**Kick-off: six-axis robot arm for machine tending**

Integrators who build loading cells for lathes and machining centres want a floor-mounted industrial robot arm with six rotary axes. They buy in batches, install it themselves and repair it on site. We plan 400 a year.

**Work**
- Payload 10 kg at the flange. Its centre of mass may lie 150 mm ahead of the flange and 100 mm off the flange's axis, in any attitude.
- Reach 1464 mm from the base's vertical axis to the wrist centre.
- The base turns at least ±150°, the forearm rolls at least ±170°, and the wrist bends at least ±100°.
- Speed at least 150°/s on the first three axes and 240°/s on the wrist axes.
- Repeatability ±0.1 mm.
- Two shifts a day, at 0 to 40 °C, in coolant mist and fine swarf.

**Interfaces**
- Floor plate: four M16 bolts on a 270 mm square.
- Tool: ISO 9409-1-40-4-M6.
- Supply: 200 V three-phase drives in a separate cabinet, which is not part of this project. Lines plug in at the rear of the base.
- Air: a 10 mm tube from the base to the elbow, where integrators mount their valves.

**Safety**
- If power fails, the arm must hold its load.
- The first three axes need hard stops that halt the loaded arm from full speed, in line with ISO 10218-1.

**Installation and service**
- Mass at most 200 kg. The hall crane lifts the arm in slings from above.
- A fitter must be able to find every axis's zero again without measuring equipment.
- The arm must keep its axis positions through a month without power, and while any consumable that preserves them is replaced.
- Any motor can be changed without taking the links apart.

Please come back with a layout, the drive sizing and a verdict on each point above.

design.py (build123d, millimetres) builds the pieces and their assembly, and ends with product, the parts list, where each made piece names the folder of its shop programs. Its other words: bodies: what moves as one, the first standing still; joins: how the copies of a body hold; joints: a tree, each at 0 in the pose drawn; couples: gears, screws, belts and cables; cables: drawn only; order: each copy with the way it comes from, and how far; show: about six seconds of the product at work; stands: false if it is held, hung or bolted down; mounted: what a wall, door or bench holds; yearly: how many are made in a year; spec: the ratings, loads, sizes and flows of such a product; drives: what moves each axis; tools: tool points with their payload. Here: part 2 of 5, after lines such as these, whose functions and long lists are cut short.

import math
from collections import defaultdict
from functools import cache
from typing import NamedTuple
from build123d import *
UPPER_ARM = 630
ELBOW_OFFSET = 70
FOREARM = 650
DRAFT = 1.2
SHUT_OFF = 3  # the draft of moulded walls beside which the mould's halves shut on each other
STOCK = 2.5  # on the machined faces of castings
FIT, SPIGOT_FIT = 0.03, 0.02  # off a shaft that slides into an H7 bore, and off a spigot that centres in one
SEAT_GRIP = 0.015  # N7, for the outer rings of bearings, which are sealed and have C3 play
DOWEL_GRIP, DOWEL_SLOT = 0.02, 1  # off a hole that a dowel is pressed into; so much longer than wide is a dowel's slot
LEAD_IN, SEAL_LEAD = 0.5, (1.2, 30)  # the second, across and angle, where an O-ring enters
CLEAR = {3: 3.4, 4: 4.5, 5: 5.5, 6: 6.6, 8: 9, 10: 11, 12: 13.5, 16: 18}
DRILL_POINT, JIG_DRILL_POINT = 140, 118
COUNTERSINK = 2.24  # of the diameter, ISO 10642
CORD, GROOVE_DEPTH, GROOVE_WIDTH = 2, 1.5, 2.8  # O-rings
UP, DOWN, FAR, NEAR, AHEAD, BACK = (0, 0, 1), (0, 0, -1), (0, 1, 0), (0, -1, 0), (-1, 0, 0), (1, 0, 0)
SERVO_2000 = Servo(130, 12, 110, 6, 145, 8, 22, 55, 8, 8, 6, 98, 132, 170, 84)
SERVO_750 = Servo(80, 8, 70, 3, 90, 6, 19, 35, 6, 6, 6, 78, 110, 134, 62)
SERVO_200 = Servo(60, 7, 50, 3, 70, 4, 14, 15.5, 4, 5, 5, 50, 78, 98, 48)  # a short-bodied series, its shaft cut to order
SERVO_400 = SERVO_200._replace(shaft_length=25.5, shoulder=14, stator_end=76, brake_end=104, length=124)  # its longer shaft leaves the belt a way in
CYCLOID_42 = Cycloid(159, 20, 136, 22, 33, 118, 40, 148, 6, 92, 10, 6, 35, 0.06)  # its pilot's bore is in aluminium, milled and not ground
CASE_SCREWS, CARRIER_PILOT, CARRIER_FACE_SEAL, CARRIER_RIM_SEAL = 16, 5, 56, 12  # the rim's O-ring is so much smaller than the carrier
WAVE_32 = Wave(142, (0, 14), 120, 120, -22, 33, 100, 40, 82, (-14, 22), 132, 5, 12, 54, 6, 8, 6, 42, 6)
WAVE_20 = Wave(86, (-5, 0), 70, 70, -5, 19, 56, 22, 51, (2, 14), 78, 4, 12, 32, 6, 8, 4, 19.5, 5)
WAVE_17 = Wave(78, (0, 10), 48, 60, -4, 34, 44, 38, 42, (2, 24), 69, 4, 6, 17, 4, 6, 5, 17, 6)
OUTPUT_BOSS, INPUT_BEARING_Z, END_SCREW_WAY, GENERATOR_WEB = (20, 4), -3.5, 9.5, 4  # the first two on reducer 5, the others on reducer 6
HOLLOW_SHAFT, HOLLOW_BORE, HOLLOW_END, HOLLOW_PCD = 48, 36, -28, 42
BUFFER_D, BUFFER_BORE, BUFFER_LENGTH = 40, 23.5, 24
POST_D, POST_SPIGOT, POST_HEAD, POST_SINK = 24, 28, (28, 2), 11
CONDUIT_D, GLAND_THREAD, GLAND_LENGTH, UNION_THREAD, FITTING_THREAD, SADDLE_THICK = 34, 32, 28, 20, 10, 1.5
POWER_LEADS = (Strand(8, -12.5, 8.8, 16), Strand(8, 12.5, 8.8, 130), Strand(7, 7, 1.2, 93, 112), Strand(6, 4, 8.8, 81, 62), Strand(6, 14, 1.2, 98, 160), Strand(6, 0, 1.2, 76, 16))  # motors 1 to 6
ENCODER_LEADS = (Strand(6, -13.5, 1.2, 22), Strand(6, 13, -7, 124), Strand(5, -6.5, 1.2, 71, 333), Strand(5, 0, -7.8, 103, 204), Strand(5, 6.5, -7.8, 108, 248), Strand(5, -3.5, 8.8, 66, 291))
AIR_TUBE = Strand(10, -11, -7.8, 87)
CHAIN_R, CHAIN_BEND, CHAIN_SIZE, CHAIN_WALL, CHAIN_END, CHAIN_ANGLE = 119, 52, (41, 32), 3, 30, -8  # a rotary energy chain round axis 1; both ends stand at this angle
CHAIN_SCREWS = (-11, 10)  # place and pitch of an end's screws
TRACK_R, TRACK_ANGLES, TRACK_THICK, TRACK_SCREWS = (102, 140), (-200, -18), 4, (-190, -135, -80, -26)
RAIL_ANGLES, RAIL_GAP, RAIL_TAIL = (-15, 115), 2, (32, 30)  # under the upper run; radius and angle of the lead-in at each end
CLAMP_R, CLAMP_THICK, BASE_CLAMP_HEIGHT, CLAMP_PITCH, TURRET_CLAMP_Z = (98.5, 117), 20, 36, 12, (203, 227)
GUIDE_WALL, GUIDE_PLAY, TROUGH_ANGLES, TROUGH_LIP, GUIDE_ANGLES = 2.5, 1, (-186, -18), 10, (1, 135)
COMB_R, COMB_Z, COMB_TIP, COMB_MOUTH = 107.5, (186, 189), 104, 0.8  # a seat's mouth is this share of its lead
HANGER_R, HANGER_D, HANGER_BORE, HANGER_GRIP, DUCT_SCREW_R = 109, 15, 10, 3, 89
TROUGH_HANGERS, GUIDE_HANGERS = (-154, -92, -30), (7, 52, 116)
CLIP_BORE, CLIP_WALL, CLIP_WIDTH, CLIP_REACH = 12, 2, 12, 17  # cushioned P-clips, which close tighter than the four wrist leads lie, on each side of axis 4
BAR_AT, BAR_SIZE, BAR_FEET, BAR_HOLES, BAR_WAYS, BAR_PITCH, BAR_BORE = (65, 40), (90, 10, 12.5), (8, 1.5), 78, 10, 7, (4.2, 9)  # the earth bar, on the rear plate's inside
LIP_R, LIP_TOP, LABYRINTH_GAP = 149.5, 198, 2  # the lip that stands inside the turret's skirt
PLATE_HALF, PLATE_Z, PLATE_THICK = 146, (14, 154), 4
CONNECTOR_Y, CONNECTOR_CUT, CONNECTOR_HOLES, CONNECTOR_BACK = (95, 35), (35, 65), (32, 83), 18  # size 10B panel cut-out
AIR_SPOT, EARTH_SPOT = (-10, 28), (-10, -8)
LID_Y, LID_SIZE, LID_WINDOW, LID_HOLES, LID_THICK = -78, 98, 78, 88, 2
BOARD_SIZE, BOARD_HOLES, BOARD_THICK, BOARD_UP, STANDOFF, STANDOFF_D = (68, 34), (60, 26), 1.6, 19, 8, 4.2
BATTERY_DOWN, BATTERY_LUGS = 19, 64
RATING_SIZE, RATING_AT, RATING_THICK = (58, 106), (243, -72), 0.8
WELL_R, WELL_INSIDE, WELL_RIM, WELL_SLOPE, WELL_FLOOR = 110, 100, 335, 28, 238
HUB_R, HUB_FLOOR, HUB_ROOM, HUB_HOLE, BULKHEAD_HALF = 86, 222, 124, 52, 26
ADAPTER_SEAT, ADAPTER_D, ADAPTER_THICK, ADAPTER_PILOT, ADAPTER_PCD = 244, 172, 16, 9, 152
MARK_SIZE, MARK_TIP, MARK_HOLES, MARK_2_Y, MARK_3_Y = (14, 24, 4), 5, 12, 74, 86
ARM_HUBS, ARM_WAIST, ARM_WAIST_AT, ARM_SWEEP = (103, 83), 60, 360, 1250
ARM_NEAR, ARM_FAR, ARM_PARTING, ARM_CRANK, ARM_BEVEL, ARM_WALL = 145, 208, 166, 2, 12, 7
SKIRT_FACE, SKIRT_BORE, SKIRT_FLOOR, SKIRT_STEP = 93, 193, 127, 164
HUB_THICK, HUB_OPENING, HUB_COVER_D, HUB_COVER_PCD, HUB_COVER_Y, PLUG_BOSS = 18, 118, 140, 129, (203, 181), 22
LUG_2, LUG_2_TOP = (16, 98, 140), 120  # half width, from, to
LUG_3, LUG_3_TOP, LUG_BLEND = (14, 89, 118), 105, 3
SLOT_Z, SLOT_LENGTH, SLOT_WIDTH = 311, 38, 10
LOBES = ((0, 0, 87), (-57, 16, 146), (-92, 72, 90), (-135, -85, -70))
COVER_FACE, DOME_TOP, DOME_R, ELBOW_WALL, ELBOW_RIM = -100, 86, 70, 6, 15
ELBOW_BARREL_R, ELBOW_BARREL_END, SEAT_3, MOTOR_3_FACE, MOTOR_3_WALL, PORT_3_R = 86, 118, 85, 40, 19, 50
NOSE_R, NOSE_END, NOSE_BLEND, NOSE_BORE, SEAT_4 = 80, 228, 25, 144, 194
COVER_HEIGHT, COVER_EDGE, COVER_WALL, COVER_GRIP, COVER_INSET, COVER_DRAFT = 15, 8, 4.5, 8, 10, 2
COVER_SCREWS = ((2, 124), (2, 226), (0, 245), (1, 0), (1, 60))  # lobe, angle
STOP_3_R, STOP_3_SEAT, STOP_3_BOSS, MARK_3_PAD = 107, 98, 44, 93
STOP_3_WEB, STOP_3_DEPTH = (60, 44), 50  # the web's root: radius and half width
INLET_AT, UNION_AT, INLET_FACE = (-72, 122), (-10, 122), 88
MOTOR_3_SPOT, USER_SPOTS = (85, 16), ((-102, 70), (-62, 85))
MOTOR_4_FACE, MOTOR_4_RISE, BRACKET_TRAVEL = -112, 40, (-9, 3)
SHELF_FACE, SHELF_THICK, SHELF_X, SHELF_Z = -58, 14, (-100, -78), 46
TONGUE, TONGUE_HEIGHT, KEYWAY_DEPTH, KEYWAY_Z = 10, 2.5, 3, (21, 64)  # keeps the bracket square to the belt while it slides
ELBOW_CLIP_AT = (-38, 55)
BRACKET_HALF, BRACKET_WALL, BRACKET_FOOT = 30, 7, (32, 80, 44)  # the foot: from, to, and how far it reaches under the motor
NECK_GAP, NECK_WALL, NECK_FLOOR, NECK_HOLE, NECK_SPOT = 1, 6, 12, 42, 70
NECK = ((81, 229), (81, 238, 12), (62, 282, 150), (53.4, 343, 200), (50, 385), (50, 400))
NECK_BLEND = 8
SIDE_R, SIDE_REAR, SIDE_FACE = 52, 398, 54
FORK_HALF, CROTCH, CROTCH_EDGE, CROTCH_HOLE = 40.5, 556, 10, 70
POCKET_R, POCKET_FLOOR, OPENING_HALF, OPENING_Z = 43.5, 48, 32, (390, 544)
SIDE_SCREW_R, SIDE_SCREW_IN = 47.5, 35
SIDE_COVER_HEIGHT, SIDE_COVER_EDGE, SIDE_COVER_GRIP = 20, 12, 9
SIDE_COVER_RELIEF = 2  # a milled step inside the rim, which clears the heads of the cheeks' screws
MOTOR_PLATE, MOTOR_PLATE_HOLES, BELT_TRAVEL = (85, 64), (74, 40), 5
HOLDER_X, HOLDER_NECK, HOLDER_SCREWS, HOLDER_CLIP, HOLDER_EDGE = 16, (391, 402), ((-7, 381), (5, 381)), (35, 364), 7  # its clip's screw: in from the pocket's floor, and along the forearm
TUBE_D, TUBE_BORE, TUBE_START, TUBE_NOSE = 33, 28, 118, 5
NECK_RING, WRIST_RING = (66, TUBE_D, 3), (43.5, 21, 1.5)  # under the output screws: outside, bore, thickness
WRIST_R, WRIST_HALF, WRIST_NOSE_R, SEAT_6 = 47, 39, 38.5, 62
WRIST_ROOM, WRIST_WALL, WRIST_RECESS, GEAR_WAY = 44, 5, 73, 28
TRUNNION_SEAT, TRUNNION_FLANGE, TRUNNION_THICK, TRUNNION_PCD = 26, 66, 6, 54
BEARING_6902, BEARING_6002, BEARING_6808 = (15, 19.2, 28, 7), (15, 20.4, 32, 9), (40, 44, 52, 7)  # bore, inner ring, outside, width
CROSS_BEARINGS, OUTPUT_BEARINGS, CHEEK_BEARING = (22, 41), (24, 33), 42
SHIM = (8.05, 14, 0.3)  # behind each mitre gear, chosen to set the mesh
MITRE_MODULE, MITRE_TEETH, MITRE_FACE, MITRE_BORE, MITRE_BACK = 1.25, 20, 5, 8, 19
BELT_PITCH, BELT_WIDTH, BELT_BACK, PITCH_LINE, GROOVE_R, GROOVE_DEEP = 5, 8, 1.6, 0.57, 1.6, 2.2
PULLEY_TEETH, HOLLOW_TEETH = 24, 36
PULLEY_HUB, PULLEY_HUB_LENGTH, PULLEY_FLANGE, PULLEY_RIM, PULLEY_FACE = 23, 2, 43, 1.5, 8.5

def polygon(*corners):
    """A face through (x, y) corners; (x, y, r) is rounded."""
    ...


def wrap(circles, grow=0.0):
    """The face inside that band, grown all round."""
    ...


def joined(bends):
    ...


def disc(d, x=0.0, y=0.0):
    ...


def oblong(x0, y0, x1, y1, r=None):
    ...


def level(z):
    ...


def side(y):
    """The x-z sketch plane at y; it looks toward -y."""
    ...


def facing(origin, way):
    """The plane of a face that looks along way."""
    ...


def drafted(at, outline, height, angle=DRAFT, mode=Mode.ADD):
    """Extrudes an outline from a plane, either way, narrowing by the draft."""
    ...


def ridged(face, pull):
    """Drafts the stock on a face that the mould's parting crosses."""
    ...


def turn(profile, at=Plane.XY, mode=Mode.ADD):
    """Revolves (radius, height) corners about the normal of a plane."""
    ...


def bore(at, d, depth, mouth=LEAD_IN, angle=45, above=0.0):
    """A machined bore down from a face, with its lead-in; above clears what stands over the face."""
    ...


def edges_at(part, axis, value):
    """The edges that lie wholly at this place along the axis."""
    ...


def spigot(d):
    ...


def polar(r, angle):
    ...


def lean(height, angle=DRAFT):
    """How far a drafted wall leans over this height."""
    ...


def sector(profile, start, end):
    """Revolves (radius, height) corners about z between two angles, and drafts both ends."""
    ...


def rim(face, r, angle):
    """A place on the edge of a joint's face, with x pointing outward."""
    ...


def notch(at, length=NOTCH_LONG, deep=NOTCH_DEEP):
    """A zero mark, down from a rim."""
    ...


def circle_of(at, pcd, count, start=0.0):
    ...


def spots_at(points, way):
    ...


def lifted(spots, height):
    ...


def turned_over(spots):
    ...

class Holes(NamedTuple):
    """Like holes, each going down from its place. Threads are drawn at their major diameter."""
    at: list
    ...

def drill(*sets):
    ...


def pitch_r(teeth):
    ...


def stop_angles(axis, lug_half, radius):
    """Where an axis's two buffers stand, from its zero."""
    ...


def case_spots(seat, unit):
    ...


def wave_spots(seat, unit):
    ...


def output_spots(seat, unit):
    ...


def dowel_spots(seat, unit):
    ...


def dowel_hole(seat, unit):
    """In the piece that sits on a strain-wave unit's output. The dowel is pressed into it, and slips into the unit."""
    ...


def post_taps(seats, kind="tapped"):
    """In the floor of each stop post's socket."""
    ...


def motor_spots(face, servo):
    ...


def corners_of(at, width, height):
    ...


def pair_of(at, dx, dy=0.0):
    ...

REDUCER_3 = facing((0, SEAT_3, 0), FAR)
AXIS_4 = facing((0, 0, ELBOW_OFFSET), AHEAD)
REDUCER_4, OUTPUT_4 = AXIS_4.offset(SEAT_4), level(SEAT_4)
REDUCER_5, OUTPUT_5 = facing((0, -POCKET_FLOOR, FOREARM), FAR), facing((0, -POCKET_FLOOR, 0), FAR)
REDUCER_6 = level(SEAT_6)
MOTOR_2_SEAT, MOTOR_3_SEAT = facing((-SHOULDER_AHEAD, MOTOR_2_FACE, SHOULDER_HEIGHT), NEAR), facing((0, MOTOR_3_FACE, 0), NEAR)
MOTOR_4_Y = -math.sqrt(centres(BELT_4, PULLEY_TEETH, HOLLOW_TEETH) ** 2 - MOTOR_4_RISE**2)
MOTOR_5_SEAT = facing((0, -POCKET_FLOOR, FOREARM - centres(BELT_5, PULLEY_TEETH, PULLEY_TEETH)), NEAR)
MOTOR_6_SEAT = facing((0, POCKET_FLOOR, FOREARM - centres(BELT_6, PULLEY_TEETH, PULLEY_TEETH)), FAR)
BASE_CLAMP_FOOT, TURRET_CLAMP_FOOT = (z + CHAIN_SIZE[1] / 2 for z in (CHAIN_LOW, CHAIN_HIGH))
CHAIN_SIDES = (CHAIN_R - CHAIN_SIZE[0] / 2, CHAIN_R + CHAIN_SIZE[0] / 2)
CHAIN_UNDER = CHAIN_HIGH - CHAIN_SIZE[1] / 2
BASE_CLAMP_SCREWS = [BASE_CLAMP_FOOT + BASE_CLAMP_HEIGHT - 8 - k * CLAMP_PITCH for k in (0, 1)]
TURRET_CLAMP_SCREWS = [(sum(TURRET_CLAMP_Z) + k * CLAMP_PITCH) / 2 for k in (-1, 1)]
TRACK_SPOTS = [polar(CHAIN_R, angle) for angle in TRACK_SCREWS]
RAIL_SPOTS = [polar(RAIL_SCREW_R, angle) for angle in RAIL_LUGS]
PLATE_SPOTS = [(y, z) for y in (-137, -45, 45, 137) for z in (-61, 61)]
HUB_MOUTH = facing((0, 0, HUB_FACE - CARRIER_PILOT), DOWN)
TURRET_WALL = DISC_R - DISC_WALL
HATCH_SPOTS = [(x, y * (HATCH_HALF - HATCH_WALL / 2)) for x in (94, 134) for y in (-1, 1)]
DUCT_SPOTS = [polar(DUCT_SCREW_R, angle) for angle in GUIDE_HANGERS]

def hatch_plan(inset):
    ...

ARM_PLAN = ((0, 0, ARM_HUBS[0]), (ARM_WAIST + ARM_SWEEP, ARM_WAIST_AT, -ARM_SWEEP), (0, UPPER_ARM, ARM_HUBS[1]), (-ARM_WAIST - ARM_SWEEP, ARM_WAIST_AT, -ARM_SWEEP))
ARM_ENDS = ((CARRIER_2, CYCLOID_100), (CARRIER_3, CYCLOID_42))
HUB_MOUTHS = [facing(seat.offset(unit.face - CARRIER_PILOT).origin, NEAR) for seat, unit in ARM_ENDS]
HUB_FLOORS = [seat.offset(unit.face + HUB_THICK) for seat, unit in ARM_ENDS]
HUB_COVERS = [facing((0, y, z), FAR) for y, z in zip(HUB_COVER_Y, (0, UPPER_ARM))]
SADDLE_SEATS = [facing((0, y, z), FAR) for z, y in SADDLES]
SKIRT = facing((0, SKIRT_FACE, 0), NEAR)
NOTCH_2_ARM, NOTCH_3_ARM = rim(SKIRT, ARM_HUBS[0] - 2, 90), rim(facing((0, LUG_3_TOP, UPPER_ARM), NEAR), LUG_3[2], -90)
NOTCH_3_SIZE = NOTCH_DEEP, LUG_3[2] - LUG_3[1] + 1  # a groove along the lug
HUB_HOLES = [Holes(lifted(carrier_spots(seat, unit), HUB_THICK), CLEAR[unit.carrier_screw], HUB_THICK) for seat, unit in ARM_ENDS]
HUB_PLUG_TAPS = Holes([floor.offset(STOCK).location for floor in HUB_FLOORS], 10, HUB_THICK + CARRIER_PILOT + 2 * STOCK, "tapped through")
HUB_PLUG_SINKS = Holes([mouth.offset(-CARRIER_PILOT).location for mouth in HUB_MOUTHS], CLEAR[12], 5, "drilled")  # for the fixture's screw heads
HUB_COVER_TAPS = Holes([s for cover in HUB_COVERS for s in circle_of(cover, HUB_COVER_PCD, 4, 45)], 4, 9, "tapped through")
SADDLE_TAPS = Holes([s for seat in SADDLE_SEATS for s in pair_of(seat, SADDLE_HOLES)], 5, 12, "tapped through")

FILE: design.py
def arm_beam(inset):
    """The waisted beam with bevelled edges, cranked toward the elbow."""
    with BuildPart() as beam:
        for way in (-1, 1):
            drafted(side(ARM_PARTING), wrap(ARM_PLAN, -inset), way * 60)
        split(bisect_by=side(ARM_NEAR + inset).rotated((ARM_CRANK, 0, 0)), keep=Keep.BOTTOM)
        split(bisect_by=side(ARM_FAR - inset).rotated((ARM_CRANK, 0, 0)), keep=Keep.TOP)
        chamfer([e for f in beam.faces().filter_by(GeomType.PLANE) for e in f.edges()], ARM_BEVEL - 0.6 * inset)
    return beam.part


@cache
def upper_arm_outside():
    with BuildPart() as arm:
        add(arm_beam(0))
        # Lugs, which line up with the zero marks and meet the buffers
        drafted(side(ARM_NEAR + 2), oblong(-LUG_2[0], LUG_2[1], LUG_2[0], LUG_2[2], 4), ARM_NEAR + 2 - LUG_2_TOP, 2)
        fillet(arm.edges(Select.NEW), LUG_BLEND)
        drafted(side(ARM_NEAR - 14), oblong(-LUG_3[0], UPPER_ARM - LUG_3[2], LUG_3[0], UPPER_ARM - LUG_3[1], 4), ARM_NEAR - 14 - LUG_3_TOP, 2)
        fillet(arm.edges(Select.NEW), LUG_BLEND)
        drafted(side(ARM_PARTING - 3), disc(2 * ARM_HUBS[0] - 1), ARM_PARTING - 3 - SKIRT_FACE + STOCK)
        drafted(side(ARM_NEAR), disc(2 * ARM_HUBS[1] - 3, 0, UPPER_ARM), ARM_NEAR - HUB_MOUTHS[1].origin.Y + STOCK)
        for seat in SADDLE_SEATS:
            drafted(seat.offset(-6), oblong(-36, -12, 36, 12, 6), 6 + STOCK, 10)
            fillet(arm.edges(Select.NEW), 3)
        for d, floor in ((SKIRT_BORE, SKIRT_FLOOR), (SKIRT_STEP, HUB_MOUTHS[0].origin.Y)):
            drafted(SKIRT.offset(STOCK), disc(d - 2 * STOCK), SKIRT_FACE - floor, 1.5, Mode.SUBTRACT)
    return arm.part


@cache
def upper_arm_core():
    """The beam is hollow from hub to hub"""
    with BuildPart() as core:
        add(arm_beam(ARM_WALL))
        for floor, r in zip(HUB_FLOORS, ARM_HUBS):
            extrude(floor.offset(STOCK) * disc(2 * r - 6), -50, mode=Mode.SUBTRACT)
        for floor, cover in zip(HUB_FLOORS, HUB_COVERS):
            extrude(cover.offset(-8) * disc(HUB_COVER_D + 4), 20, mode=Mode.SUBTRACT)
            extrude(floor.offset(STOCK) * disc(HUB_OPENING), cover.origin.Y - floor.origin.Y + 8)
    return core.part


@cache
def make_upper_arm():
    with BuildPart() as arm:
        add(upper_arm_outside())
        add(upper_arm_core(), mode=Mode.SUBTRACT)
        # Reducer side
        split(bisect_by=SKIRT, keep=Keep.BOTTOM)
        bore(SKIRT, SKIRT_BORE, SKIRT_FLOOR - SKIRT_FACE)
        bore(SKIRT, SKIRT_STEP, HUB_MOUTHS[0].origin.Y - SKIRT_FACE, 0)
        extrude(HUB_MOUTHS[1] * disc(2 * ARM_HUBS[1]), 5, mode=Mode.SUBTRACT)
        for mouth, (_, unit) in zip(HUB_MOUTHS, ARM_ENDS):
            bore(mouth, unit.carrier, CARRIER_PILOT)
        notch(NOTCH_2_ARM)
        notch(NOTCH_3_ARM, *NOTCH_3_SIZE)
        with BuildSketch(side(ARM_NEAR - 20)):
            with Locations((0, SLOT_Z)):
                SlotOverall(SLOT_LENGTH, SLOT_WIDTH, rotation=90)
        extrude(amount=-20, mode=Mode.SUBTRACT)
        # Cover side
        for floor, cover in zip(HUB_FLOORS, HUB_COVERS):
            extrude(cover * disc(HUB_COVER_D + 1), 10, mode=Mode.SUBTRACT)
            extrude(floor * disc(HUB_OPENING - 2), 5, mode=Mode.SUBTRACT)
        for floor in HUB_FLOORS:
            extrude(floor.offset(STOCK) * disc(PLUG_BOSS), -2 * STOCK)
        for seat in SADDLE_SEATS:
            extrude(seat * oblong(-40, -14, 40, 14), 5, mode=Mode.SUBTRACT)
        drill(*HUB_HOLES, HUB_PLUG_TAPS, HUB_COVER_TAPS, SADDLE_TAPS)
        for spot in HUB_PLUG_SINKS.at:
            r, depth = HUB_PLUG_SINKS.d / 2, HUB_PLUG_SINKS.depth
            turn([(0, 0), (r, 0), (r, -depth), (0, -depth - r / math.tan(math.radians(JIG_DRILL_POINT / 2)))], Plane(spot), mode=Mode.SUBTRACT)
    return arm.part


# ================================================================ Elbow housing and its cover
COVER_SPOTS = [Vector(*LOBES[k][:2]) + Vector(*polar(LOBES[k][2] - COVER_INSET, angle)) for k, angle in COVER_SCREWS]
STOPS_3 = [facing((polar(STOP_3_R, a - 90)[0], STOP_3_SEAT, polar(STOP_3_R, a - 90)[1]), FAR) for a in stop_angles(3, LUG_3[0], STOP_3_R)]
INLET, UNION = (facing((x, INLET_FACE, z), FAR) for x, z in (INLET_AT, UNION_AT))
NOTCH_4_ELBOW = rim(AXIS_4.offset(NOSE_END), NOSE_R, 0)
ELBOW_BOSSES = ((INLET, 50), (UNION, 34))
BARREL_END = facing((0, ELBOW_BARREL_END, 0), FAR)
MARK_3 = Plane((0, MARK_3_Y, MARK_3_Y * math.tan(math.radians(DRAFT)) - MARK_3_PAD), x_dir=AHEAD, z_dir=(0, *polar(1, DRAFT - 90)))
COVER_TAPS = Holes([side(COVER_FACE).location * Pos(s) for s in COVER_SPOTS], 5, 10, "tapped")
MOTOR_3_TAPS = Holes(motor_spots(MOTOR_3_SEAT, SERVO_750), 6, 14, "tapped")
PORT_3_TAPS = Holes(pair_of(MOTOR_3_SEAT.offset(STOCK), 2 * PORT_3_R), 10, MOTOR_3_WALL + STOCK, "tapped through")
USER_TAPS = Holes(spots_at([(x, DOME_TOP, z) for x, z in USER_SPOTS], FAR), 6, ELBOW_WALL, "tapped through")  # for the user's valves
SHELF_TAPS = Holes(spots_at([(x, SHELF_FACE, SHELF_Z) for x in SHELF_X], NEAR), 6, SHELF_THICK, "tapped through")
ELBOW_CLIP = facing((ELBOW_CLIP_AT[0], MOTOR_3_FACE - STOCK, ELBOW_CLIP_AT[1]), NEAR)
ELBOW_CLIP_TAP = Holes([ELBOW_CLIP.location], 5, 10, "tapped")
KEYWAY_ENDS = [(sum(SHELF_X) / 2, z) for z in KEYWAY_Z]
BARREL_TAPS = Holes(case_spots(REDUCER_3, CYCLOID_42), 6, 17, "tapped")
STOP_3_TAPS = post_taps(STOPS_3)
INLET_TAP = Holes([INLET.location], GLAND_THREAD, 32, "tapped through")
UNION_TAP = Holes([UNION.location], UNION_THREAD, 32, "tapped through")
NOSE_TAPS = Holes(wave_spots(REDUCER_4, WAVE_32), 5, 13, "tapped")
MARK_3_TAPS = Holes(pair_of(MARK_3, 0, MARK_HOLES), 4, 7.5, "tapped")


def lobed_body(inset, depth):
    """Lobed toward the cover, domed toward the upper arm."""
    with BuildPart() as body:
        drafted(side(0), wrap(LOBES, -inset), inset - DOME_TOP)
        fillet(edges_at(body.part, "Y", DOME_TOP - inset), DOME_R - inset)
        drafted(side(0), wrap(LOBES, -inset), depth)
    return body.part


def stop_3_plan(stop, inset=0):
    """A stop's boss, which widens into the barrel"""
    (x, _, z), (root, half) = stop.origin, STOP_3_WEB
    return wrap([(x, z, STOP_3_BOSS / 2), (x * root / STOP_3_R, z * root / STOP_3_R, half)], -inset)


@cache
def elbow_outside():
    """The mould parts on axis 4."""
    with BuildPart() as housing:
        add(lobed_body(0, STOCK - COVER_FACE))
        turn([(0, 80), (NOSE_R, 80), (NOSE_R, NOSE_END + STOCK), (0, NOSE_END + STOCK)], AXIS_4)
        fillet(housing.edges(Select.NEW), NOSE_BLEND)
        drafted(side(10), disc(2 * ELBOW_BARREL_R), 10 - ELBOW_BARREL_END - STOCK, 1)
        pad = wrap([(0, 0, ELBOW_BARREL_R - 5), *((x, 20 - MARK_3_PAD, 20) for x in (-8, 8))])  # the zero mark's, faired into the barrel
        drafted(side(0), pad, -MARK_3_Y - 15)
        drafted(side(0), pad, 60, 8)
        for seat, d in ELBOW_BOSSES:
            drafted(seat.offset(40 - seat.origin.Y), disc(d), seat.origin.Y + STOCK - 40, 2)
        for stop in STOPS_3:
            drafted(side(20), stop_3_plan(stop), 20 - STOP_3_SEAT - STOCK, 1)
    return housing.part


@cache
def elbow_core():
    """Room for motors 3 and 4, with the walls that carry them"""
    pilot_3, pilot_4, wall = CYCLOID_42.pilot / 2 - STOCK, WAVE_32.pilot / 2 - STOCK, MOTOR_3_FACE + MOTOR_3_WALL
    shroud_3, shroud_4, ring = CYCLOID_42.flange / 2 - 1.5, NOSE_BORE / 2 - STOCK, SEAT_4 + WAVE_32.back
    with BuildPart() as core:
        add(lobed_body(ELBOW_WALL, -COVER_FACE - ELBOW_RIM))
        extrude(side(COVER_FACE - 2 * STOCK) * wrap(LOBES, -ELBOW_RIM - 1), -ELBOW_RIM - 3 * STOCK)
        turn([(0, 110), (NOSE_R - 8, 110), (NOSE_R - 8, ring, 6), (pilot_4, ring), (pilot_4, SEAT_4 + STOCK), (shroud_4, SEAT_4 + STOCK), (shroud_4, NOSE_END + 2 * STOCK), (0, NOSE_END + 2 * STOCK)], AXIS_4)
        extrude(MOTOR_3_SEAT.offset(STOCK) * disc(2 * ELBOW_BARREL_R - 4), -60, mode=Mode.SUBTRACT)
        extrude(side(SHELF_FACE - STOCK) * oblong(SHELF_X[0] - 15, -60, SHELF_X[1] + 14, SHELF_Z + 16, 8), -SHELF_THICK - STOCK, mode=Mode.SUBTRACT)
        for seat, d in ELBOW_BOSSES:
            extrude(seat * disc(d - 5), -INLET_TAP.depth, mode=Mode.SUBTRACT)
        for stop in STOPS_3:
            extrude(side(STOP_3_SEAT) * stop_3_plan(stop, 1.5), STOP_3_DEPTH, mode=Mode.SUBTRACT)
        motor = SERVO_750.pilot / 2 - STOCK
        turn([(0, MOTOR_3_FACE - 5), (motor, MOTOR_3_FACE - 5), (motor, wall), (pilot_3, wall, 3), (pilot_3, SEAT_3 + STOCK), (shroud_3, SEAT_3 + STOCK), (shroud_3, ELBOW_BARREL_END + 2 * STOCK), (0, ELBOW_BARREL_END + 2 * STOCK)], facing((0, 0, 0), FAR))
    return core.part


@cache
def make_elbow_housing():
    with BuildPart() as housing:
        add(elbow_outside())
        add(elbow_core(), mode=Mode.SUBTRACT)
        for face in (side(COVER_FACE), BARREL_END, AXIS_4.offset(NOSE_END)):
            split(bisect_by=face, keep=Keep.BOTTOM)
        # Cover side
        half, corner = MOTOR_3_SPOT[0] / 2, MOTOR_3_SPOT[1]
        extrude(MOTOR_3_SEAT * oblong(-half, -half, half, half, corner), 5, mode=Mode.SUBTRACT)
        bore(MOTOR_3_SEAT, SERVO_750.pilot, MOTOR_3_WALL + 1, 0)
        extrude(side(SHELF_FACE) * oblong(SHELF_X[0] - 22, SHELF_Z - 30, SHELF_X[1] + 20, SHELF_Z + 24, 6), 5, mode=Mode.SUBTRACT)
        extrude(side(SHELF_FACE) * wrap([(*end, TONGUE / 2) for end in KEYWAY_ENDS]), -KEYWAY_DEPTH, mode=Mode.SUBTRACT)
        # Arm side
        bore(BARREL_END, CYCLOID_42.flange + 1, ELBOW_BARREL_END - SEAT_3)
        bore(REDUCER_3, CYCLOID_42.pilot, CYCLOID_42.pilot_length + 1, *SEAL_LEAD)
        for seat, d in ELBOW_BOSSES:
            extrude(seat * disc(d - 2), 5, mode=Mode.SUBTRACT)
        for stop in STOPS_3:
            extrude(stop * disc(BUFFER_D + 2), 5, mode=Mode.SUBTRACT)
            bore(stop, POST_D, POST_SPIGOT)
        # Nose
        bore(AXIS_4.offset(NOSE_END), NOSE_BORE, NOSE_END - SEAT_4)
        bore(REDUCER_4, WAVE_32.pilot, 1 - WAVE_32.back)
        notch(NOTCH_4_ELBOW)
        drill(COVER_TAPS, MOTOR_3_TAPS, PORT_3_TAPS, USER_TAPS, SHELF_TAPS, ELBOW_CLIP_TAP, BARREL_TAPS, STOP_3_TAPS, INLET_TAP, UNION_TAP, NOSE_TAPS, MARK_3_TAPS)
    return housing.part


ELBOW_COVER_HOLES = Holes([Pos(s.X, s.Y, COVER_HEIGHT) for s in COVER_SPOTS], CLEAR[5], COVER_HEIGHT, sink=(10, COVER_HEIGHT - COVER_GRIP))


def dome(outline, height, edge):
    """The outside or the hollow of a cast cover, with stock on its joint face, z = 0."""
    with BuildPart() as shape:
        drafted(level(-STOCK), outline, height + STOCK, COVER_DRAFT)
        fillet(edges_at(shape.part, "Z", height), edge)
    return shape.part


@cache
def elbow_cover_casting():
    return dome(wrap(LOBES, -2), COVER_HEIGHT, COVER_EDGE), dome(wrap(LOBES, -ELBOW_RIM - 1), COVER_HEIGHT - COVER_WALL, 6)


@cache
def make_elbow_cover():
    with BuildPart() as cover:
        outside, hollow = elbow_cover_casting()
        add(outside)
        add(hollow, mode=Mode.SUBTRACT)
        split(bisect_by=Plane.XY, keep=Keep.TOP)
        drill(ELBOW_COVER_HOLES)
    return cover.part


# ================================================================ Forearm and its belt covers
SIDE_HALF = (FOREARM - SIDE_REAR) / 2
SIDE_FACES = [facing((0, way[1] * SIDE_FACE, SIDE_REAR + SIDE_HALF), way) for way in (NEAR, FAR)]
SIDE_SPOTS = [(0, k * (SIDE_HALF + SIDE_SCREW_R)) for k in (-1, 1)] + [(j * SIDE_SCREW_R, k * (SIDE_HALF - SIDE_SCREW_IN)) for j in (-1, 1) for k in (-1, 1)]
CHEEKS = [facing((0, way[1] * POCKET_FLOOR, FOREARM), way) for way in (NEAR, FAR)]
NECK_END, NECK_SEAT = facing((0, 0, NOSE_END + NECK_GAP), DOWN), facing((0, 0, SEAT_4 + WAVE_32.face), DOWN)
NECK_INSIDE = level(NECK_SEAT.origin.Z + NECK_FLOOR)
NOTCH_4_FOREARM, NOTCH_5_FOREARM = rim(NECK_END, NECK[0][0], -90), rim(CHEEKS[1].offset(SIDE_FACE - POCKET_FLOOR), SIDE_R, 0)
NECK_DOWEL, NECK_DOWEL_DEPTH = facing(dowel_spots(OUTPUT_4, WAVE_32)[0].position, DOWN), WAVE_32.dowel_depth + 0.5
NECK_HOLES = Holes(lifted(output_spots(OUTPUT_4, WAVE_32), NECK_FLOOR), CLEAR[6], NECK_FLOOR)
SIDE_TAPS = [Holes([face.location * Pos(*s) for s in SIDE_SPOTS], 4, 8.5, "tapped") for face in SIDE_FACES]
CHEEK_TAPS = [Holes(wave_spots(cheek, WAVE_20), 4, POCKET_FLOOR - FORK_HALF, "tapped through") for cheek in CHEEKS]
MOTOR_PLATE_TAPS = [Holes(corners_of(seat, *MOTOR_PLATE_HOLES), 4, POCKET_FLOOR - FORK_HALF + 1, "tapped through") for seat in (MOTOR_5_SEAT, MOTOR_6_SEAT)]
HOLDER_SEAT = side(-POCKET_FLOOR)
HOLDER_TAPS = Holes([HOLDER_SEAT.location * Pos(*s) for s in HOLDER_SCREWS], 4, 12, "tapped through")


def side_plan(r):
    return wrap([(0, k * SIDE_HALF, r) for k in (-1, 1)])


def dowel_slot(inset=0):
    """It points to axis 4: the spigot alone centres the forearm, and the dowel only clocks it"""
    return wrap([(k * DOWEL_SLOT / 2, 0, WAVE_32.dowel / 2 - inset) for k in (-1, 1)])

@cache
def forearm_outside():
    """Neck and flat body as cast; the mould parts on the plane of axes 4 and 5."""
    start = NECK_END.origin.Z - 2 * STOCK
    with BuildPart() as forearm:
        extrude(SIDE_FACES[0].offset(-SIDE_FACE) * side_plan(SIDE_R), SIDE_FACE + STOCK + 1, both=True)
        for face in SIDE_FACES:
            ridged(face.offset(STOCK + 0.5), BACK)
        turn([(0, start), (NECK[0][0], start), *NECK[1:], (0, NECK[-1][1])])
        fillet(forearm.edges(Select.NEW), NECK_BLEND)
        ridged(NECK_END.offset(STOCK + 1), BACK)
    return forearm.part


@cache
def forearm_core():
    """The fork's gap, the motor room with its side openings, the belt pockets and the neck's bore."""
    floor, room = NECK_INSIDE.origin.Z + STOCK, SIDE_R - NECK_WALL
    with BuildPart() as core:
        extrude(level(SIDE_REAR - 12) * oblong(-room, -FORK_HALF, room, FORK_HALF, 4), CROTCH - NECK_WALL - SIDE_REAR + 12)
        turn([(0, NECK_END.origin.Z - 2 * STOCK), (NECK_HOLE / 2 - STOCK, NECK_END.origin.Z - 2 * STOCK), (NECK_HOLE / 2 - STOCK, floor), (NECK[1][0] - 2 * NECK_WALL, floor, 4),
              (NECK[2][0] - NECK_WALL - 1, NECK[2][1], 100), (FORK_HALF + 2, NECK[3][1], 100), (FORK_HALF - 1, SIDE_REAR), (CROTCH_HOLE / 2, SIDE_REAR), (CROTCH_HOLE / 2, CROTCH + 1), (0, CROTCH + 1)])
        extrude(side(0) * oblong(-OPENING_HALF, OPENING_Z[0], OPENING_HALF, OPENING_Z[1], 4), SIDE_FACE + 2 * STOCK + 1, both=True)
        for face in SIDE_FACES:
            extrude(face.offset(POCKET_FLOOR + STOCK - SIDE_FACE) * side_plan(POCKET_R - STOCK), SIDE_FACE - POCKET_FLOOR + STOCK + 1)
        gap, lip = (polygon((-FORK_HALF, CROTCH, 4), (FORK_HALF, CROTCH, 4), (FORK_HALF, top), (-FORK_HALF, top)) for top in (FOREARM + SIDE_R + 2, CROTCH + 5))
        extrude(Plane.YZ * gap, SIDE_R + 2, both=True)
        for way in (-1, 1):
            x = way * (SIDE_R + 0.5 - CROTCH_EDGE)
            revolve(Plane.YZ.offset(x) * lip, Axis((x, 0, CROTCH - CROTCH_EDGE), (0, way, 0)), 90)
    return core.part


@cache
def make_forearm():
    with BuildPart() as forearm:
        add(forearm_outside())
        add(forearm_core(), mode=Mode.SUBTRACT)
        split(bisect_by=NECK_END, keep=Keep.BOTTOM)
        bore(NECK_END, WAVE_32.output, NECK_SEAT.origin.Z - NECK_END.origin.Z)
        bore(NECK_SEAT, NECK_HOLE, NECK_FLOOR + 1, 0)
        extrude(NECK_INSIDE * disc(NECK_SPOT), STOCK + 1, mode=Mode.SUBTRACT)
        for face, cheek in zip(SIDE_FACES, CHEEKS):
            extrude(face * side_plan(SIDE_SCREW_R + 10), 10, mode=Mode.SUBTRACT)
            extrude(face * side_plan(POCKET_R), POCKET_FLOOR - SIDE_FACE, mode=Mode.SUBTRACT)
            bore(cheek, WAVE_20.pilot, POCKET_FLOOR - FORK_HALF + 1)
        notch(NOTCH_4_FOREARM)
        notch(NOTCH_5_FOREARM, SIDE_FACE - FORK_HALF + 0.5)
        extrude(NECK_DOWEL * dowel_slot(), -NECK_DOWEL_DEPTH, mode=Mode.SUBTRACT)
        drill(NECK_HOLES, *SIDE_TAPS, *CHEEK_TAPS, *MOTOR_PLATE_TAPS, HOLDER_TAPS)
    return forearm.part


BELT_COVER_HOLES = Holes([Pos(*s, SIDE_COVER_GRIP) for s in SIDE_SPOTS], CLEAR[4], SIDE_COVER_GRIP)
SCALLOP = 8


@cache
def belt_cover_casting():
    return dome(side_plan(SIDE_R), SIDE_COVER_HEIGHT, SIDE_COVER_EDGE), dome(side_plan(POCKET_R - 1), SIDE_COVER_HEIGHT - COVER_WALL, 8)


def scallop_way(x, y):
    """A screw's scallop runs out through the cover's edge."""
    return (math.copysign(6, x), 0) if x else (0, math.copysign(6, y))


@cache
def make_belt_cover():
    with BuildPart() as cover:
        outside, hollow = belt_cover_casting()
        add(outside)
        add(hollow, mode=Mode.SUBTRACT)
        split(bisect_by=Plane.XY, keep=Keep.TOP)
        extrude(side_plan(POCKET_R), SIDE_COVER_RELIEF, mode=Mode.SUBTRACT)
        for x, y in SIDE_SPOTS:
            dx, dy = scallop_way(x, y)
            extrude(level(SIDE_COVER_GRIP) * wrap([(x, y, SCALLOP / 2), (x + dx, y + dy, SCALLOP / 2)]), SIDE_COVER_HEIGHT, mode=Mode.SUBTRACT)
        drill(BELT_COVER_HOLES)
    return cover.part


# ================================================================ Wrist body
WRIST_SIDES = [facing((0, way[1] * WRIST_HALF, 0), way) for way in (NEAR, FAR)]
WRIST_SEAT = OUTPUT_5.offset(WAVE_20.face)
WRIST_MOUTH = facing(WRIST_SEAT.origin, NEAR)
NOTCH_5_WRIST = rim(WRIST_SIDES[1], WRIST_R, 0)
WRIST_DOWEL = dowel_hole(OUTPUT_5, WAVE_20)
TRUNNION = facing((0, TRUNNION_SEAT, 0), FAR)
NOSE_FLOOR = level(SEAT_6 + WAVE_17.back - 0.5)
WRIST_HOLES = Holes(lifted(output_spots(OUTPUT_5, WAVE_20), WRIST_WALL), CLEAR[WAVE_20.output_screw], WRIST_WALL)
TRUNNION_TAPS = Holes(circle_of(TRUNNION, TRUNNION_PCD, 4, 45), 4, 12, "tapped")
RING_TAPS = Holes(wave_spots(REDUCER_6, WAVE_17), 4, 12, "tapped")


@cache
def wrist_outside():
    with BuildPart() as wrist:
        extrude(side(0) * disc(2 * WRIST_R), WRIST_HALF + STOCK + 1, both=True)
        turn([(0, 0), (WRIST_NOSE_R, 0), (WRIST_NOSE_R, SEAT_6 + STOCK + 1), (0, SEAT_6 + STOCK + 1)])
        fillet(wrist.edges(Select.NEW), 3)
        for face in (*WRIST_SIDES, REDUCER_6):
            ridged(face.offset(STOCK + 0.5), BACK)
    return wrist.part


@cache
def wrist_core():
    """The room of the mitre gears"""
    end, room, recess = WRIST_HALF + 2 * STOCK + 1, WRIST_ROOM / 2 - STOCK, TRUNNION_FLANGE / 2 - STOCK
    floor = WRIST_SEAT.origin.Y + WRIST_WALL + STOCK
    with BuildPart() as core:
        turn([(0, floor), (room, floor), (room, TRUNNION_SEAT + STOCK), (recess, TRUNNION_SEAT + STOCK), (recess, end), (0, end)], facing((0, 0, 0), FAR))
        turn([(0, 0), (GEAR_WAY / 2 - STOCK, 0), (GEAR_WAY / 2 - STOCK, SEAT_6 + 2 * STOCK), (0, SEAT_6 + 2 * STOCK)])
    return core.part


@cache
def make_wrist_body():
    with BuildPart() as wrist:
        add(wrist_outside())
        add(wrist_core(), mode=Mode.SUBTRACT)
        for face in (*WRIST_SIDES, REDUCER_6):
            split(bisect_by=face, keep=Keep.BOTTOM)
        bore(WRIST_SIDES[0], WRIST_RECESS, WRIST_HALF + WRIST_MOUTH.origin.Y, 0)
        bore(WRIST_MOUTH, OUTPUT_BOSS[0], WRIST_WALL + 1)
        bore(WRIST_SIDES[1], TRUNNION_FLANGE + 2, WRIST_HALF - TRUNNION_SEAT, 0)
        bore(TRUNNION, WRIST_ROOM, TRUNNION_SEAT - WRIST_SEAT.origin.Y - WRIST_WALL)
        bore(REDUCER_6, WAVE_17.pilot, SEAT_6 - NOSE_FLOOR.origin.Z)
        bore(NOSE_FLOOR, BEARING_6002[2] - SEAT_GRIP, NOSE_FLOOR.origin.Z - OUTPUT_BEARINGS[0])
        bore(REDUCER_6, GEAR_WAY, SEAT_6 - 10, 0)
        notch(NOTCH_5_WRIST)
        drill(WRIST_HOLES, WRIST_DOWEL, TRUNNION_TAPS, RING_TAPS)
    return wrist.part


# ================================================================ Sheet pieces
def holes_at(spots, d):
    return [disc(d, *s) for s in spots]


def flat_spots(places):
    return [(p.position.X, p.position.Y) for p in places]


def slot(x, y, d, travel):
    return wrap([(x, y + k * travel / 2, d / 2) for k in (-1, 1)])


def plate(outline, cuts, thick, *drilled):
    with BuildPart() as piece:
        extrude(outline, thick)
        if cuts:
            extrude(Sketch(cuts), thick, mode=Mode.SUBTRACT)
        if drilled:
            drill(*drilled)
    return piece.part


PLATE_TOP = level(PLATE_THICK)
CONNECTORS = [PLATE_TOP.shift_origin((y, 0, PLATE_THICK)) for y in CONNECTOR_Y]
LID = PLATE_TOP.shift_origin((LID_Y, 0, PLATE_THICK))
CONNECTOR_TAPS = Holes([s for at in CONNECTORS for s in corners_of(at, *CONNECTOR_HOLES)], 4, PLATE_THICK, "tapped through")
LID_TAPS = Holes(corners_of(LID, LID_HOLES, LID_HOLES), 4, PLATE_THICK, "tapped through")
AIR_TAP = Holes([Pos(*AIR_SPOT, PLATE_THICK)], UNION_THREAD, PLATE_THICK, "tapped through")
EARTH_TAP = Holes([Pos(*EARTH_SPOT, PLATE_THICK)], 6, PLATE_THICK, "tapped through")
BAR_TAPS = Holes(pair_of(Plane((*BAR_AT, PLATE_THICK)), BAR_HOLES), 4, PLATE_THICK, "tapped through")
BOARD_SPOTS = flat_spots(corners_of(Plane((0, BOARD_UP, 0)), *BOARD_HOLES))
BATTERY_SPOTS = flat_spots(pair_of(Plane((0, -BATTERY_DOWN, 0)), BATTERY_LUGS))
MOTOR_TAPS = Holes(motor_spots(level(PLATE_THICK), SERVO_400), SERVO_400.screw, PLATE_THICK, "tapped through")
BRACKET_TAPS = MOTOR_TAPS._replace(at=turned_over(motor_spots(Plane.XY, SERVO_400)), depth=BRACKET_WALL)
BRACKET_SEAT = Plane.YZ.offset(SHELF_FACE - MOTOR_4_Y)  # the foot's underside, from the motor's axis
BRACKET_SLOTS = [[(ELBOW_OFFSET + MOTOR_4_RISE - SHELF_Z + travel, MOTOR_4_FACE - x) for travel in BRACKET_TRAVEL] for x in SHELF_X]
TRACK_HOLES = Holes([Pos(*s, TRACK_THICK) for s in TRACK_SPOTS], CLEAR[4], TRACK_THICK, cone=4 * COUNTERSINK + 0.4)
RAIL_HOLES = TRACK_HOLES._replace(at=[Pos(*s, TRACK_THICK) for s in RAIL_SPOTS])
TONGUE_AT = MOTOR_4_FACE - sum(SHELF_X) / 2
HOLDER_BEND = PLATE_THICK  # its inside radius
HOLDER_LEG = Plane((HOLDER_X + PLATE_THICK, 0, 0), x_dir=DOWN, z_dir=BACK)
HOLDER_TAP = Holes([HOLDER_LEG.location * Pos(*HOLDER_CLIP)], 5, PLATE_THICK, "tapped through")
CHAIN_END_HOLES = Holes(turned_over(pair_of(Plane((CHAIN_SCREWS[0], 0, CHAIN_SIZE[1] / 2 - CHAIN_WALL)), 0, CHAIN_SCREWS[1])), CLEAR[4], CHAIN_WALL, cone=4 * COUNTERSINK)
BASE_CLAMP_HOLES = Holes(spots_at([(CLAMP_R[1], z, CLAMP_THICK / 2) for z in BASE_CLAMP_SCREWS], BACK), CLEAR[5], CLAMP_R[1] - CLAMP_R[0])
TURRET_CLAMP_END = math.sqrt(TURRET_WALL**2 - CLAMP_THICK**2 / 4)
TURRET_CLAMP_TAPS = Holes(spots_at([(TURRET_CLAMP_END, z, CLAMP_THICK / 2) for z in TURRET_CLAMP_SCREWS], BACK), 4, 12, "tapped")


def connector_plate_blank():
    """Outline and cut-outs"""
    half, (w, h) = (PLATE_Z[1] - PLATE_Z[0]) / 2, (v / 2 for v in CONNECTOR_CUT)
    windows = [oblong(y - w, -h, y + w, h, 3) for y in CONNECTOR_Y] + [oblong(LID_Y - LID_WINDOW / 2, -LID_WINDOW / 2, LID_Y + LID_WINDOW / 2, LID_WINDOW / 2, 5)]
    return oblong(-PLATE_HALF, -half, PLATE_HALF, half, 6), holes_at(PLATE_SPOTS, CLEAR[5]) + windows


def battery_lid_blank():
    return oblong(-LID_SIZE / 2, -LID_SIZE / 2, LID_SIZE / 2, LID_SIZE / 2, 4), holes_at(flat_spots(corners_of(Plane.XY, LID_HOLES, LID_HOLES)), CLEAR[4])


STANDOFF_HOLES = Holes([Pos(*s, LID_THICK) for s in BOARD_SPOTS + BATTERY_SPOTS], STANDOFF_D, LID_THICK)


def hatch_lid_blank():
    outline = (hatch_plan(0) & oblong(86, -100, 200, 100)).face() - disc(2 * WELL_INSIDE)
    return outline.face(), holes_at(HATCH_SPOTS, CLEAR[4])


def hub_cover_blank():
    return disc(HUB_COVER_D), holes_at(flat_spots(circle_of(Plane.XY, HUB_COVER_PCD, 4, 45)), CLEAR[4])


def motor_plate_blank():
    """The slots set the belt's tension"""
    w, h = (v / 2 for v in MOTOR_PLATE)
    return oblong(-w, -h, w, h, 3), [disc(SERVO_200.pilot + 0.3), *(slot(*s, CLEAR[4], BELT_TRAVEL) for s in flat_spots(corners_of(Plane.XY, *MOTOR_PLATE_HOLES)))]


def base_clamp_blank():
    """Holds the chain's fixed end; x runs out from axis 1, y up"""
    return oblong(CLAMP_R[0], BASE_CLAMP_FOOT, CLAMP_R[1], BASE_CLAMP_FOOT + BASE_CLAMP_HEIGHT), []


def turret_clamp_blank():
    """Holds the chain's moving end; its neck passes inside the base's stop lug"""
    (inner, outer), (low, high) = CLAMP_R, TURRET_CLAMP_Z
    return polygon((inner, TURRET_CLAMP_FOOT), (outer, TURRET_CLAMP_FOOT), (outer, low, 3), (TURRET_CLAMP_END, low), (TURRET_CLAMP_END, high), (inner, high, 8)), []


def clamp_taps(foot):
    return Holes(pair_of(facing((CHAIN_R + CHAIN_SCREWS[0], foot, CLAMP_THICK / 2), NEAR), 0, CHAIN_SCREWS[1]), 4, 10.5, "tapped")


def track_plan(start, end):
    inner, outer = TRACK_R
    return joined([tuple(Vector(*polar(r, a)) for a in angles) for r, angles in ((outer, (start, (start + end) / 2, end)), (inner, (end, (start + end) / 2, start)))])


def chain_track_blank():
    """The chain's lower run lies on it"""
    return track_plan(*TRACK_ANGLES), []


def holder_foot():
    """It lies on the floor of the near belt pocket"""
    (left, low), (_, high) = (v - HOLDER_EDGE for v in HOLDER_SCREWS[0]), HOLDER_NECK
    right = HOLDER_X - HOLDER_BEND
    return polygon((left, low, 4), (right, low, 4), (right, high), (left, high, 4)), holes_at(HOLDER_SCREWS, CLEAR[4])


def holder_leg():
    """It reaches in through the side opening, and back into the neck; x runs in from the pocket's floor"""
    (low, high), (x, y), edge = HOLDER_NECK, HOLDER_CLIP, HOLDER_EDGE
    return polygon((HOLDER_BEND, low), (x - 2 * edge, low, 4), (x - edge, y - edge, 4), (x + CLIP_REACH + edge, y - edge, 4), (x + CLIP_REACH + edge, y + edge, 4), (x, high, 6), (HOLDER_BEND, high))


def pressure_ring_blank(size, unit):
    """Hard strip that spreads the output screws' load on the aluminium"""
    return disc(size[0]), [disc(size[1]), *holes_at(flat_spots(output_spots(Plane.XY, unit)), CLEAR[unit.output_screw])]


def rating_plate_blank():
    w, h = (v / 2 for v in RATING_SIZE)
    return oblong(-w, -h, w, h, 2), []


def make_connector_plate():
    return plate(*connector_plate_blank(), PLATE_THICK, CONNECTOR_TAPS, LID_TAPS, AIR_TAP, EARTH_TAP, BAR_TAPS)


def make_battery_lid():
    return plate(*battery_lid_blank(), LID_THICK, STANDOFF_HOLES)


def make_hatch_lid():
    return plate(*hatch_lid_blank(), LID_THICK)


@cache
def make_hub_cover():
    return plate(*hub_cover_blank(), LID_THICK)


@cache
def make_motor_plate():
    return plate(*motor_plate_blank(), PLATE_THICK, MOTOR_TAPS)


def make_base_clamp():
    return plate(*base_clamp_blank(), CLAMP_THICK, clamp_taps(BASE_CLAMP_FOOT), BASE_CLAMP_HOLES)


def make_turret_clamp():
    return plate(*turret_clamp_blank(), CLAMP_THICK, clamp_taps(TURRET_CLAMP_FOOT), TURRET_CLAMP_TAPS)


def make_chain_track():
    return plate(*chain_track_blank(), TRACK_THICK, TRACK_HOLES)


def make_chain_rail():
    """Carries the chain's upper run where the bend never comes. Its ends are bent down, and lead the links on"""
    (inner, outer), (radius, angle) = TRACK_R, RAIL_TAIL
    with BuildPart() as rail:
        extrude(track_plan(*RAIL_ANGLES), TRACK_THICK)
        for end, way in zip(RAIL_ANGLES, (1, -1)):
            revolve(Rot(0, 0, end) * (side(0) * oblong(inner, 0, outer, TRACK_THICK)), Axis((0, 0, -radius), (*polar(way, end), 0)), angle)
        drill(RAIL_HOLES)
    return rail.part


def make_clip_holder():
    """Holds the wrist leads' clip in the forearm, ahead of their coil"""
    (foot, holes), (low, high), bend = holder_foot(), HOLDER_NECK, HOLDER_X - HOLDER_BEND
    with BuildPart() as holder:
        extrude(foot, PLATE_THICK)
        revolve(Plane.YZ.offset(bend) * oblong(low, 0, high, PLATE_THICK), Axis((bend, 0, -HOLDER_BEND), FAR), 90)
        extrude(HOLDER_LEG * holder_leg(), -PLATE_THICK)
        extrude(Sketch(holes), PLATE_THICK, mode=Mode.SUBTRACT)
        drill(HOLDER_TAP)
    return holder.part


def make_neck_ring():
    return plate(*pressure_ring_blank(NECK_RING, WAVE_32), NECK_RING[2])


def make_wrist_ring():
    return plate(*pressure_ring_blank(WRIST_RING, WAVE_20), WRIST_RING[2])


def make_rating_plate():
    return plate(*rating_plate_blank(), RATING_THICK)


def make_motor_bracket():
    """Motor 4 sits on the wall, z = 0; the solid foot leads its heat into the housing, and its slots set the belt's tension.
    The tongue slides in the shelf's keyway"""
    half, (start, end, reach), seat = BRACKET_HALF, BRACKET_FOOT, BRACKET_SEAT.origin.X
    with BuildPart() as bracket:
        extrude(oblong(-half, -half, half, start), BRACKET_WALL)
        extrude(level(-reach) * oblong(-half, start, seat, end), reach + BRACKET_WALL)
        extrude(BRACKET_SEAT * oblong(start, TONGUE_AT - (TONGUE - FIT) / 2, end, TONGUE_AT + (TONGUE - FIT) / 2), TONGUE_HEIGHT)
        bore(facing((0, 0, 0), DOWN), SERVO_400.pilot, BRACKET_WALL)
        for ends in BRACKET_SLOTS:
            extrude(BRACKET_SEAT * wrap([(*end, CLEAR[6] / 2) for end in ends]), -half - seat, mode=Mode.SUBTRACT)
        drill(BRACKET_TAPS)
    return bracket.part


def make_battery_board():
    """Joins either battery socket to the six encoders through its diode"""
    w, h = (v / 2 for v in BOARD_SIZE)
    return plate(oblong(-w, -h, w, h), holes_at(flat_spots(corners_of(Plane.XY, *BOARD_HOLES)), 3.2), BOARD_THICK)


# ================================================================ Moulded guides, which hang under the turret and turn with it
HANGER_TOP, ROOF_Z, GUIDE_R = HUB_MOUTH.origin.Z, TURRET_CLAMP_FOOT + GUIDE_PLAY, CHAIN_SIDES[1] + GUIDE_PLAY + GUIDE_WALL
HANGER_SEAT, ROOF_TOP, LIP_Z, NECK_R = HANGER_TOP - HANGER_GRIP, ROOF_Z + GUIDE_WALL, TURRET_CLAMP_FOOT - TROUGH_LIP, CLAMP_R[1]
DUCT_HOLES = Holes([Pos(*s, HANGER_TOP) for s in DUCT_SPOTS], CLEAR[5], GUIDE_WALL)


def trough_section():
    """Its underside and its top, as (radius, height) from the inside out; the next two likewise."""
    inner, outer, slope = CHAIN_SIDES[0] - GUIDE_PLAY / 2, GUIDE_R - GUIDE_WALL, 0.5
    under = [(inner - 2 - lean(ROOF_TOP - LIP_Z), LIP_Z), (inner - slope, LIP_Z), (inner, ROOF_Z, 0.8), (outer, ROOF_Z, 0.8), (outer + slope, LIP_Z), (GUIDE_R + lean(ROOF_TOP - LIP_Z), LIP_Z)]
    return under, [(inner - 2, ROOF_TOP, 2), (GUIDE_R, ROOF_TOP, 2.5)]


def guide_section():
    (low, high), wall, top = COMB_Z, GUIDE_WALL, LIP_TOP + 1
    crest = NECK_R - lean(top - ROOF_TOP)
    under = [(COMB_TIP, low), (NECK_R - wall - lean(low - ROOF_Z, SHUT_OFF), low, 0.8), (NECK_R - wall, ROOF_Z, 3), (GUIDE_R, ROOF_Z)]
    return under, [(COMB_TIP, high), (crest - 1.6 - lean(top - high), high, 0.8), (crest - 1.6, top), (crest, top), (NECK_R, ROOF_TOP, 1), (GUIDE_R, ROOF_TOP)]


def duct_section():
    wall, floor, flange, rim = GUIDE_WALL, CHAIN_UNDER, HANGER_TOP - GUIDE_WALL, DUCT_SCREW_R - 7
    inner, outer = CHAIN_SIDES[0] + 0.5, GUIDE_R - lean(ROOF_Z - floor, SHUT_OFF)
    neck = inner - lean(flange - floor, SHUT_OFF)
    under = [(rim, flange), (neck, flange, 1), (inner, floor, 3), (outer, floor, 3), (GUIDE_R, ROOF_Z)]
    return under, [(rim, HANGER_TOP), (neck + wall, HANGER_TOP, 3), (inner + wall, floor + wall, 1), (outer - wall, floor + wall, 1), (GUIDE_R - wall, ROOF_Z)]


def hangers(angles, foot):
    """Hollow posts up to the turret's ribs, with their screws' seats at the top."""
    r, room = HANGER_D / 2 - 0.3, HANGER_BORE / 2
    for angle in angles:
        at = Plane((*polar(HANGER_R, angle), 0))
        turn([(0, foot), (r + lean(HANGER_TOP - foot), foot), (r, HANGER_TOP), (0, HANGER_TOP)], at)
        turn([(0, ROOF_Z), (room + lean(HANGER_SEAT - ROOF_Z), ROOF_Z), (room, HANGER_SEAT), (CLEAR[5] / 2, HANGER_SEAT), (CLEAR[5] / 2, HANGER_TOP), (0, HANGER_TOP)], at, Mode.SUBTRACT)


@cache
def make_chain_trough():
    """Its lips keep the chain's upper run on its circle, and its roof keeps the run from the stop lug."""
    under, over = trough_section()
    with BuildPart() as trough:
        sector([*under, *over[::-1]], *TROUGH_ANGLES)
        hangers(TROUGH_HANGERS, ROOF_Z)
    return trough.part


@cache
def make_cable_guide():
    """Roof and neck wall the leads off from the stop lug, and each lead snaps into a seat of the comb."""
    under, over = guide_section()
    with BuildPart() as guide:
        sector([*under, *over[::-1]], *GUIDE_ANGLES)
        hangers(GUIDE_HANGERS, COMB_Z[0])
        for strand in (*POWER_LEADS, *ENCODER_LEADS, AIR_TUBE):
            mouth = oblong(COMB_TIP - 1, -COMB_MOUTH * strand.d / 2, COMB_R, COMB_MOUTH * strand.d / 2)
            extrude(level(COMB_Z[0]) * Rot(0, 0, strand.seat) * (disc(strand.d, COMB_R) + mouth).face(), COMB_Z[1] - COMB_Z[0], mode=Mode.SUBTRACT)
    return guide.part


@cache
def make_cable_duct():
    """Closes the guide from below: it carries the leads from the chain's moving end on, and walls them off from the reducer's flange."""
    under, over = duct_section()
    with BuildPart() as duct:
        sector([*under, *over[::-1]], *GUIDE_ANGLES)
        drill(DUCT_HOLES)
    return duct.part


# ================================================================ Turned pieces: each is an outside and a bore, as (radius, height) from low to high
def stepped(*steps, edge=LEAD_IN, inside=False):
    """A profile through (diameter, from, to) steps, with its edges broken."""
    points, way = [], -1 if inside else 1
    for k, (d, low, high) in enumerate(steps):
        r = d / 2
        if k == 0 or way * (d - steps[k - 1][0]) > 2 * edge:
            points += [(r - way * edge, low), (r, low + edge)]
        else:
            points.append((r, low))
        if k == len(steps) - 1 or way * (d - steps[k + 1][0]) > 2 * edge:
            points += [(r, high - edge), (r - way * edge, high)]
        else:
            points.append((r, high))
    return points


def seal_groove(r, middle):
    return [(r, middle - GROOVE_WIDTH / 2), (r - GROOVE_DEPTH, middle - GROOVE_WIDTH / 2), (r - GROOVE_DEPTH, middle + GROOVE_WIDTH / 2), (r, middle + GROOVE_WIDTH / 2)]


def round_body(outside, inside=None):
    turn([*outside, *(inside or [(0, outside[0][1]), (0, outside[-1][1])])[::-1]])


CHEEK_FLANGE = -WAVE_20.flange_z[0]
CROSS_END = CROSS_BEARINGS[1] + BEARING_6902[3]
PULLEY_SEAT = POCKET_FLOOR + SERVO_200.shoulder
OUTPUT_END = OUTPUT_BEARINGS[1] + BEARING_6002[3]
TOOL_BACK = SEAT_6 + WAVE_17.face
PULLEY_R, HOLLOW_R = (pitch_r(teeth) - PITCH_LINE for teeth in (PULLEY_TEETH, HOLLOW_TEETH))
HOLLOW_LENGTH = SEAT_4 + HOLLOW_END + MOTOR_4_FACE - SERVO_400.shoulder - PULLEY_HUB_LENGTH - PULLEY_RIM
HOLLOW_FACE, HOLLOW_GRIP = HOLLOW_LENGTH - PULLEY_FACE - 0.5, 14
SHAFT_NOSE = (MITRE_BORE + 0.025, 10.5, MITRE_BACK + SHIM[2])  # pressed into the mitre gear
KEY_SEAT = (PULLEY_SEAT + 0.5, PULLEY_SEAT + 10.5, 3)  # from, to, depth

ADAPTER_SEAL_Z = -5
ADAPTER = (sorted([*stepped((spigot(HUB_ROOM), -ADAPTER_PILOT, 0), (ADAPTER_D, 0, ADAPTER_THICK)), *seal_groove(spigot(HUB_ROOM) / 2, ADAPTER_SEAL_Z)], key=lambda point: point[1]),
           stepped((SERVO_2000.pilot, -ADAPTER_PILOT, ADAPTER_THICK), inside=True))
POST_TOP = BUFFER_LENGTH + POST_HEAD[1]
STOP_POST = (stepped((POST_D - FIT, -POST_SPIGOT, BUFFER_LENGTH), (POST_HEAD[0], BUFFER_LENGTH, POST_TOP)),
             [(CLEAR[8] / 2, -POST_SPIGOT), (CLEAR[8] / 2, POST_TOP - POST_SINK), (7, POST_TOP - POST_SINK), (7, POST_TOP)])
TUBE_END = NECK_INSIDE.origin.Z + TUBE_NOSE

CABLE_TUBE = (stepped((TUBE_D - 0.2, TUBE_START, NECK_SEAT.origin.Z), (NECK_HOLE - 0.2, NECK_SEAT.origin.Z, NECK_INSIDE.origin.Z), (TUBE_D - 0.2, NECK_INSIDE.origin.Z, TUBE_END)),
              stepped((TUBE_BORE, TUBE_START, TUBE_END), edge=1, inside=True))
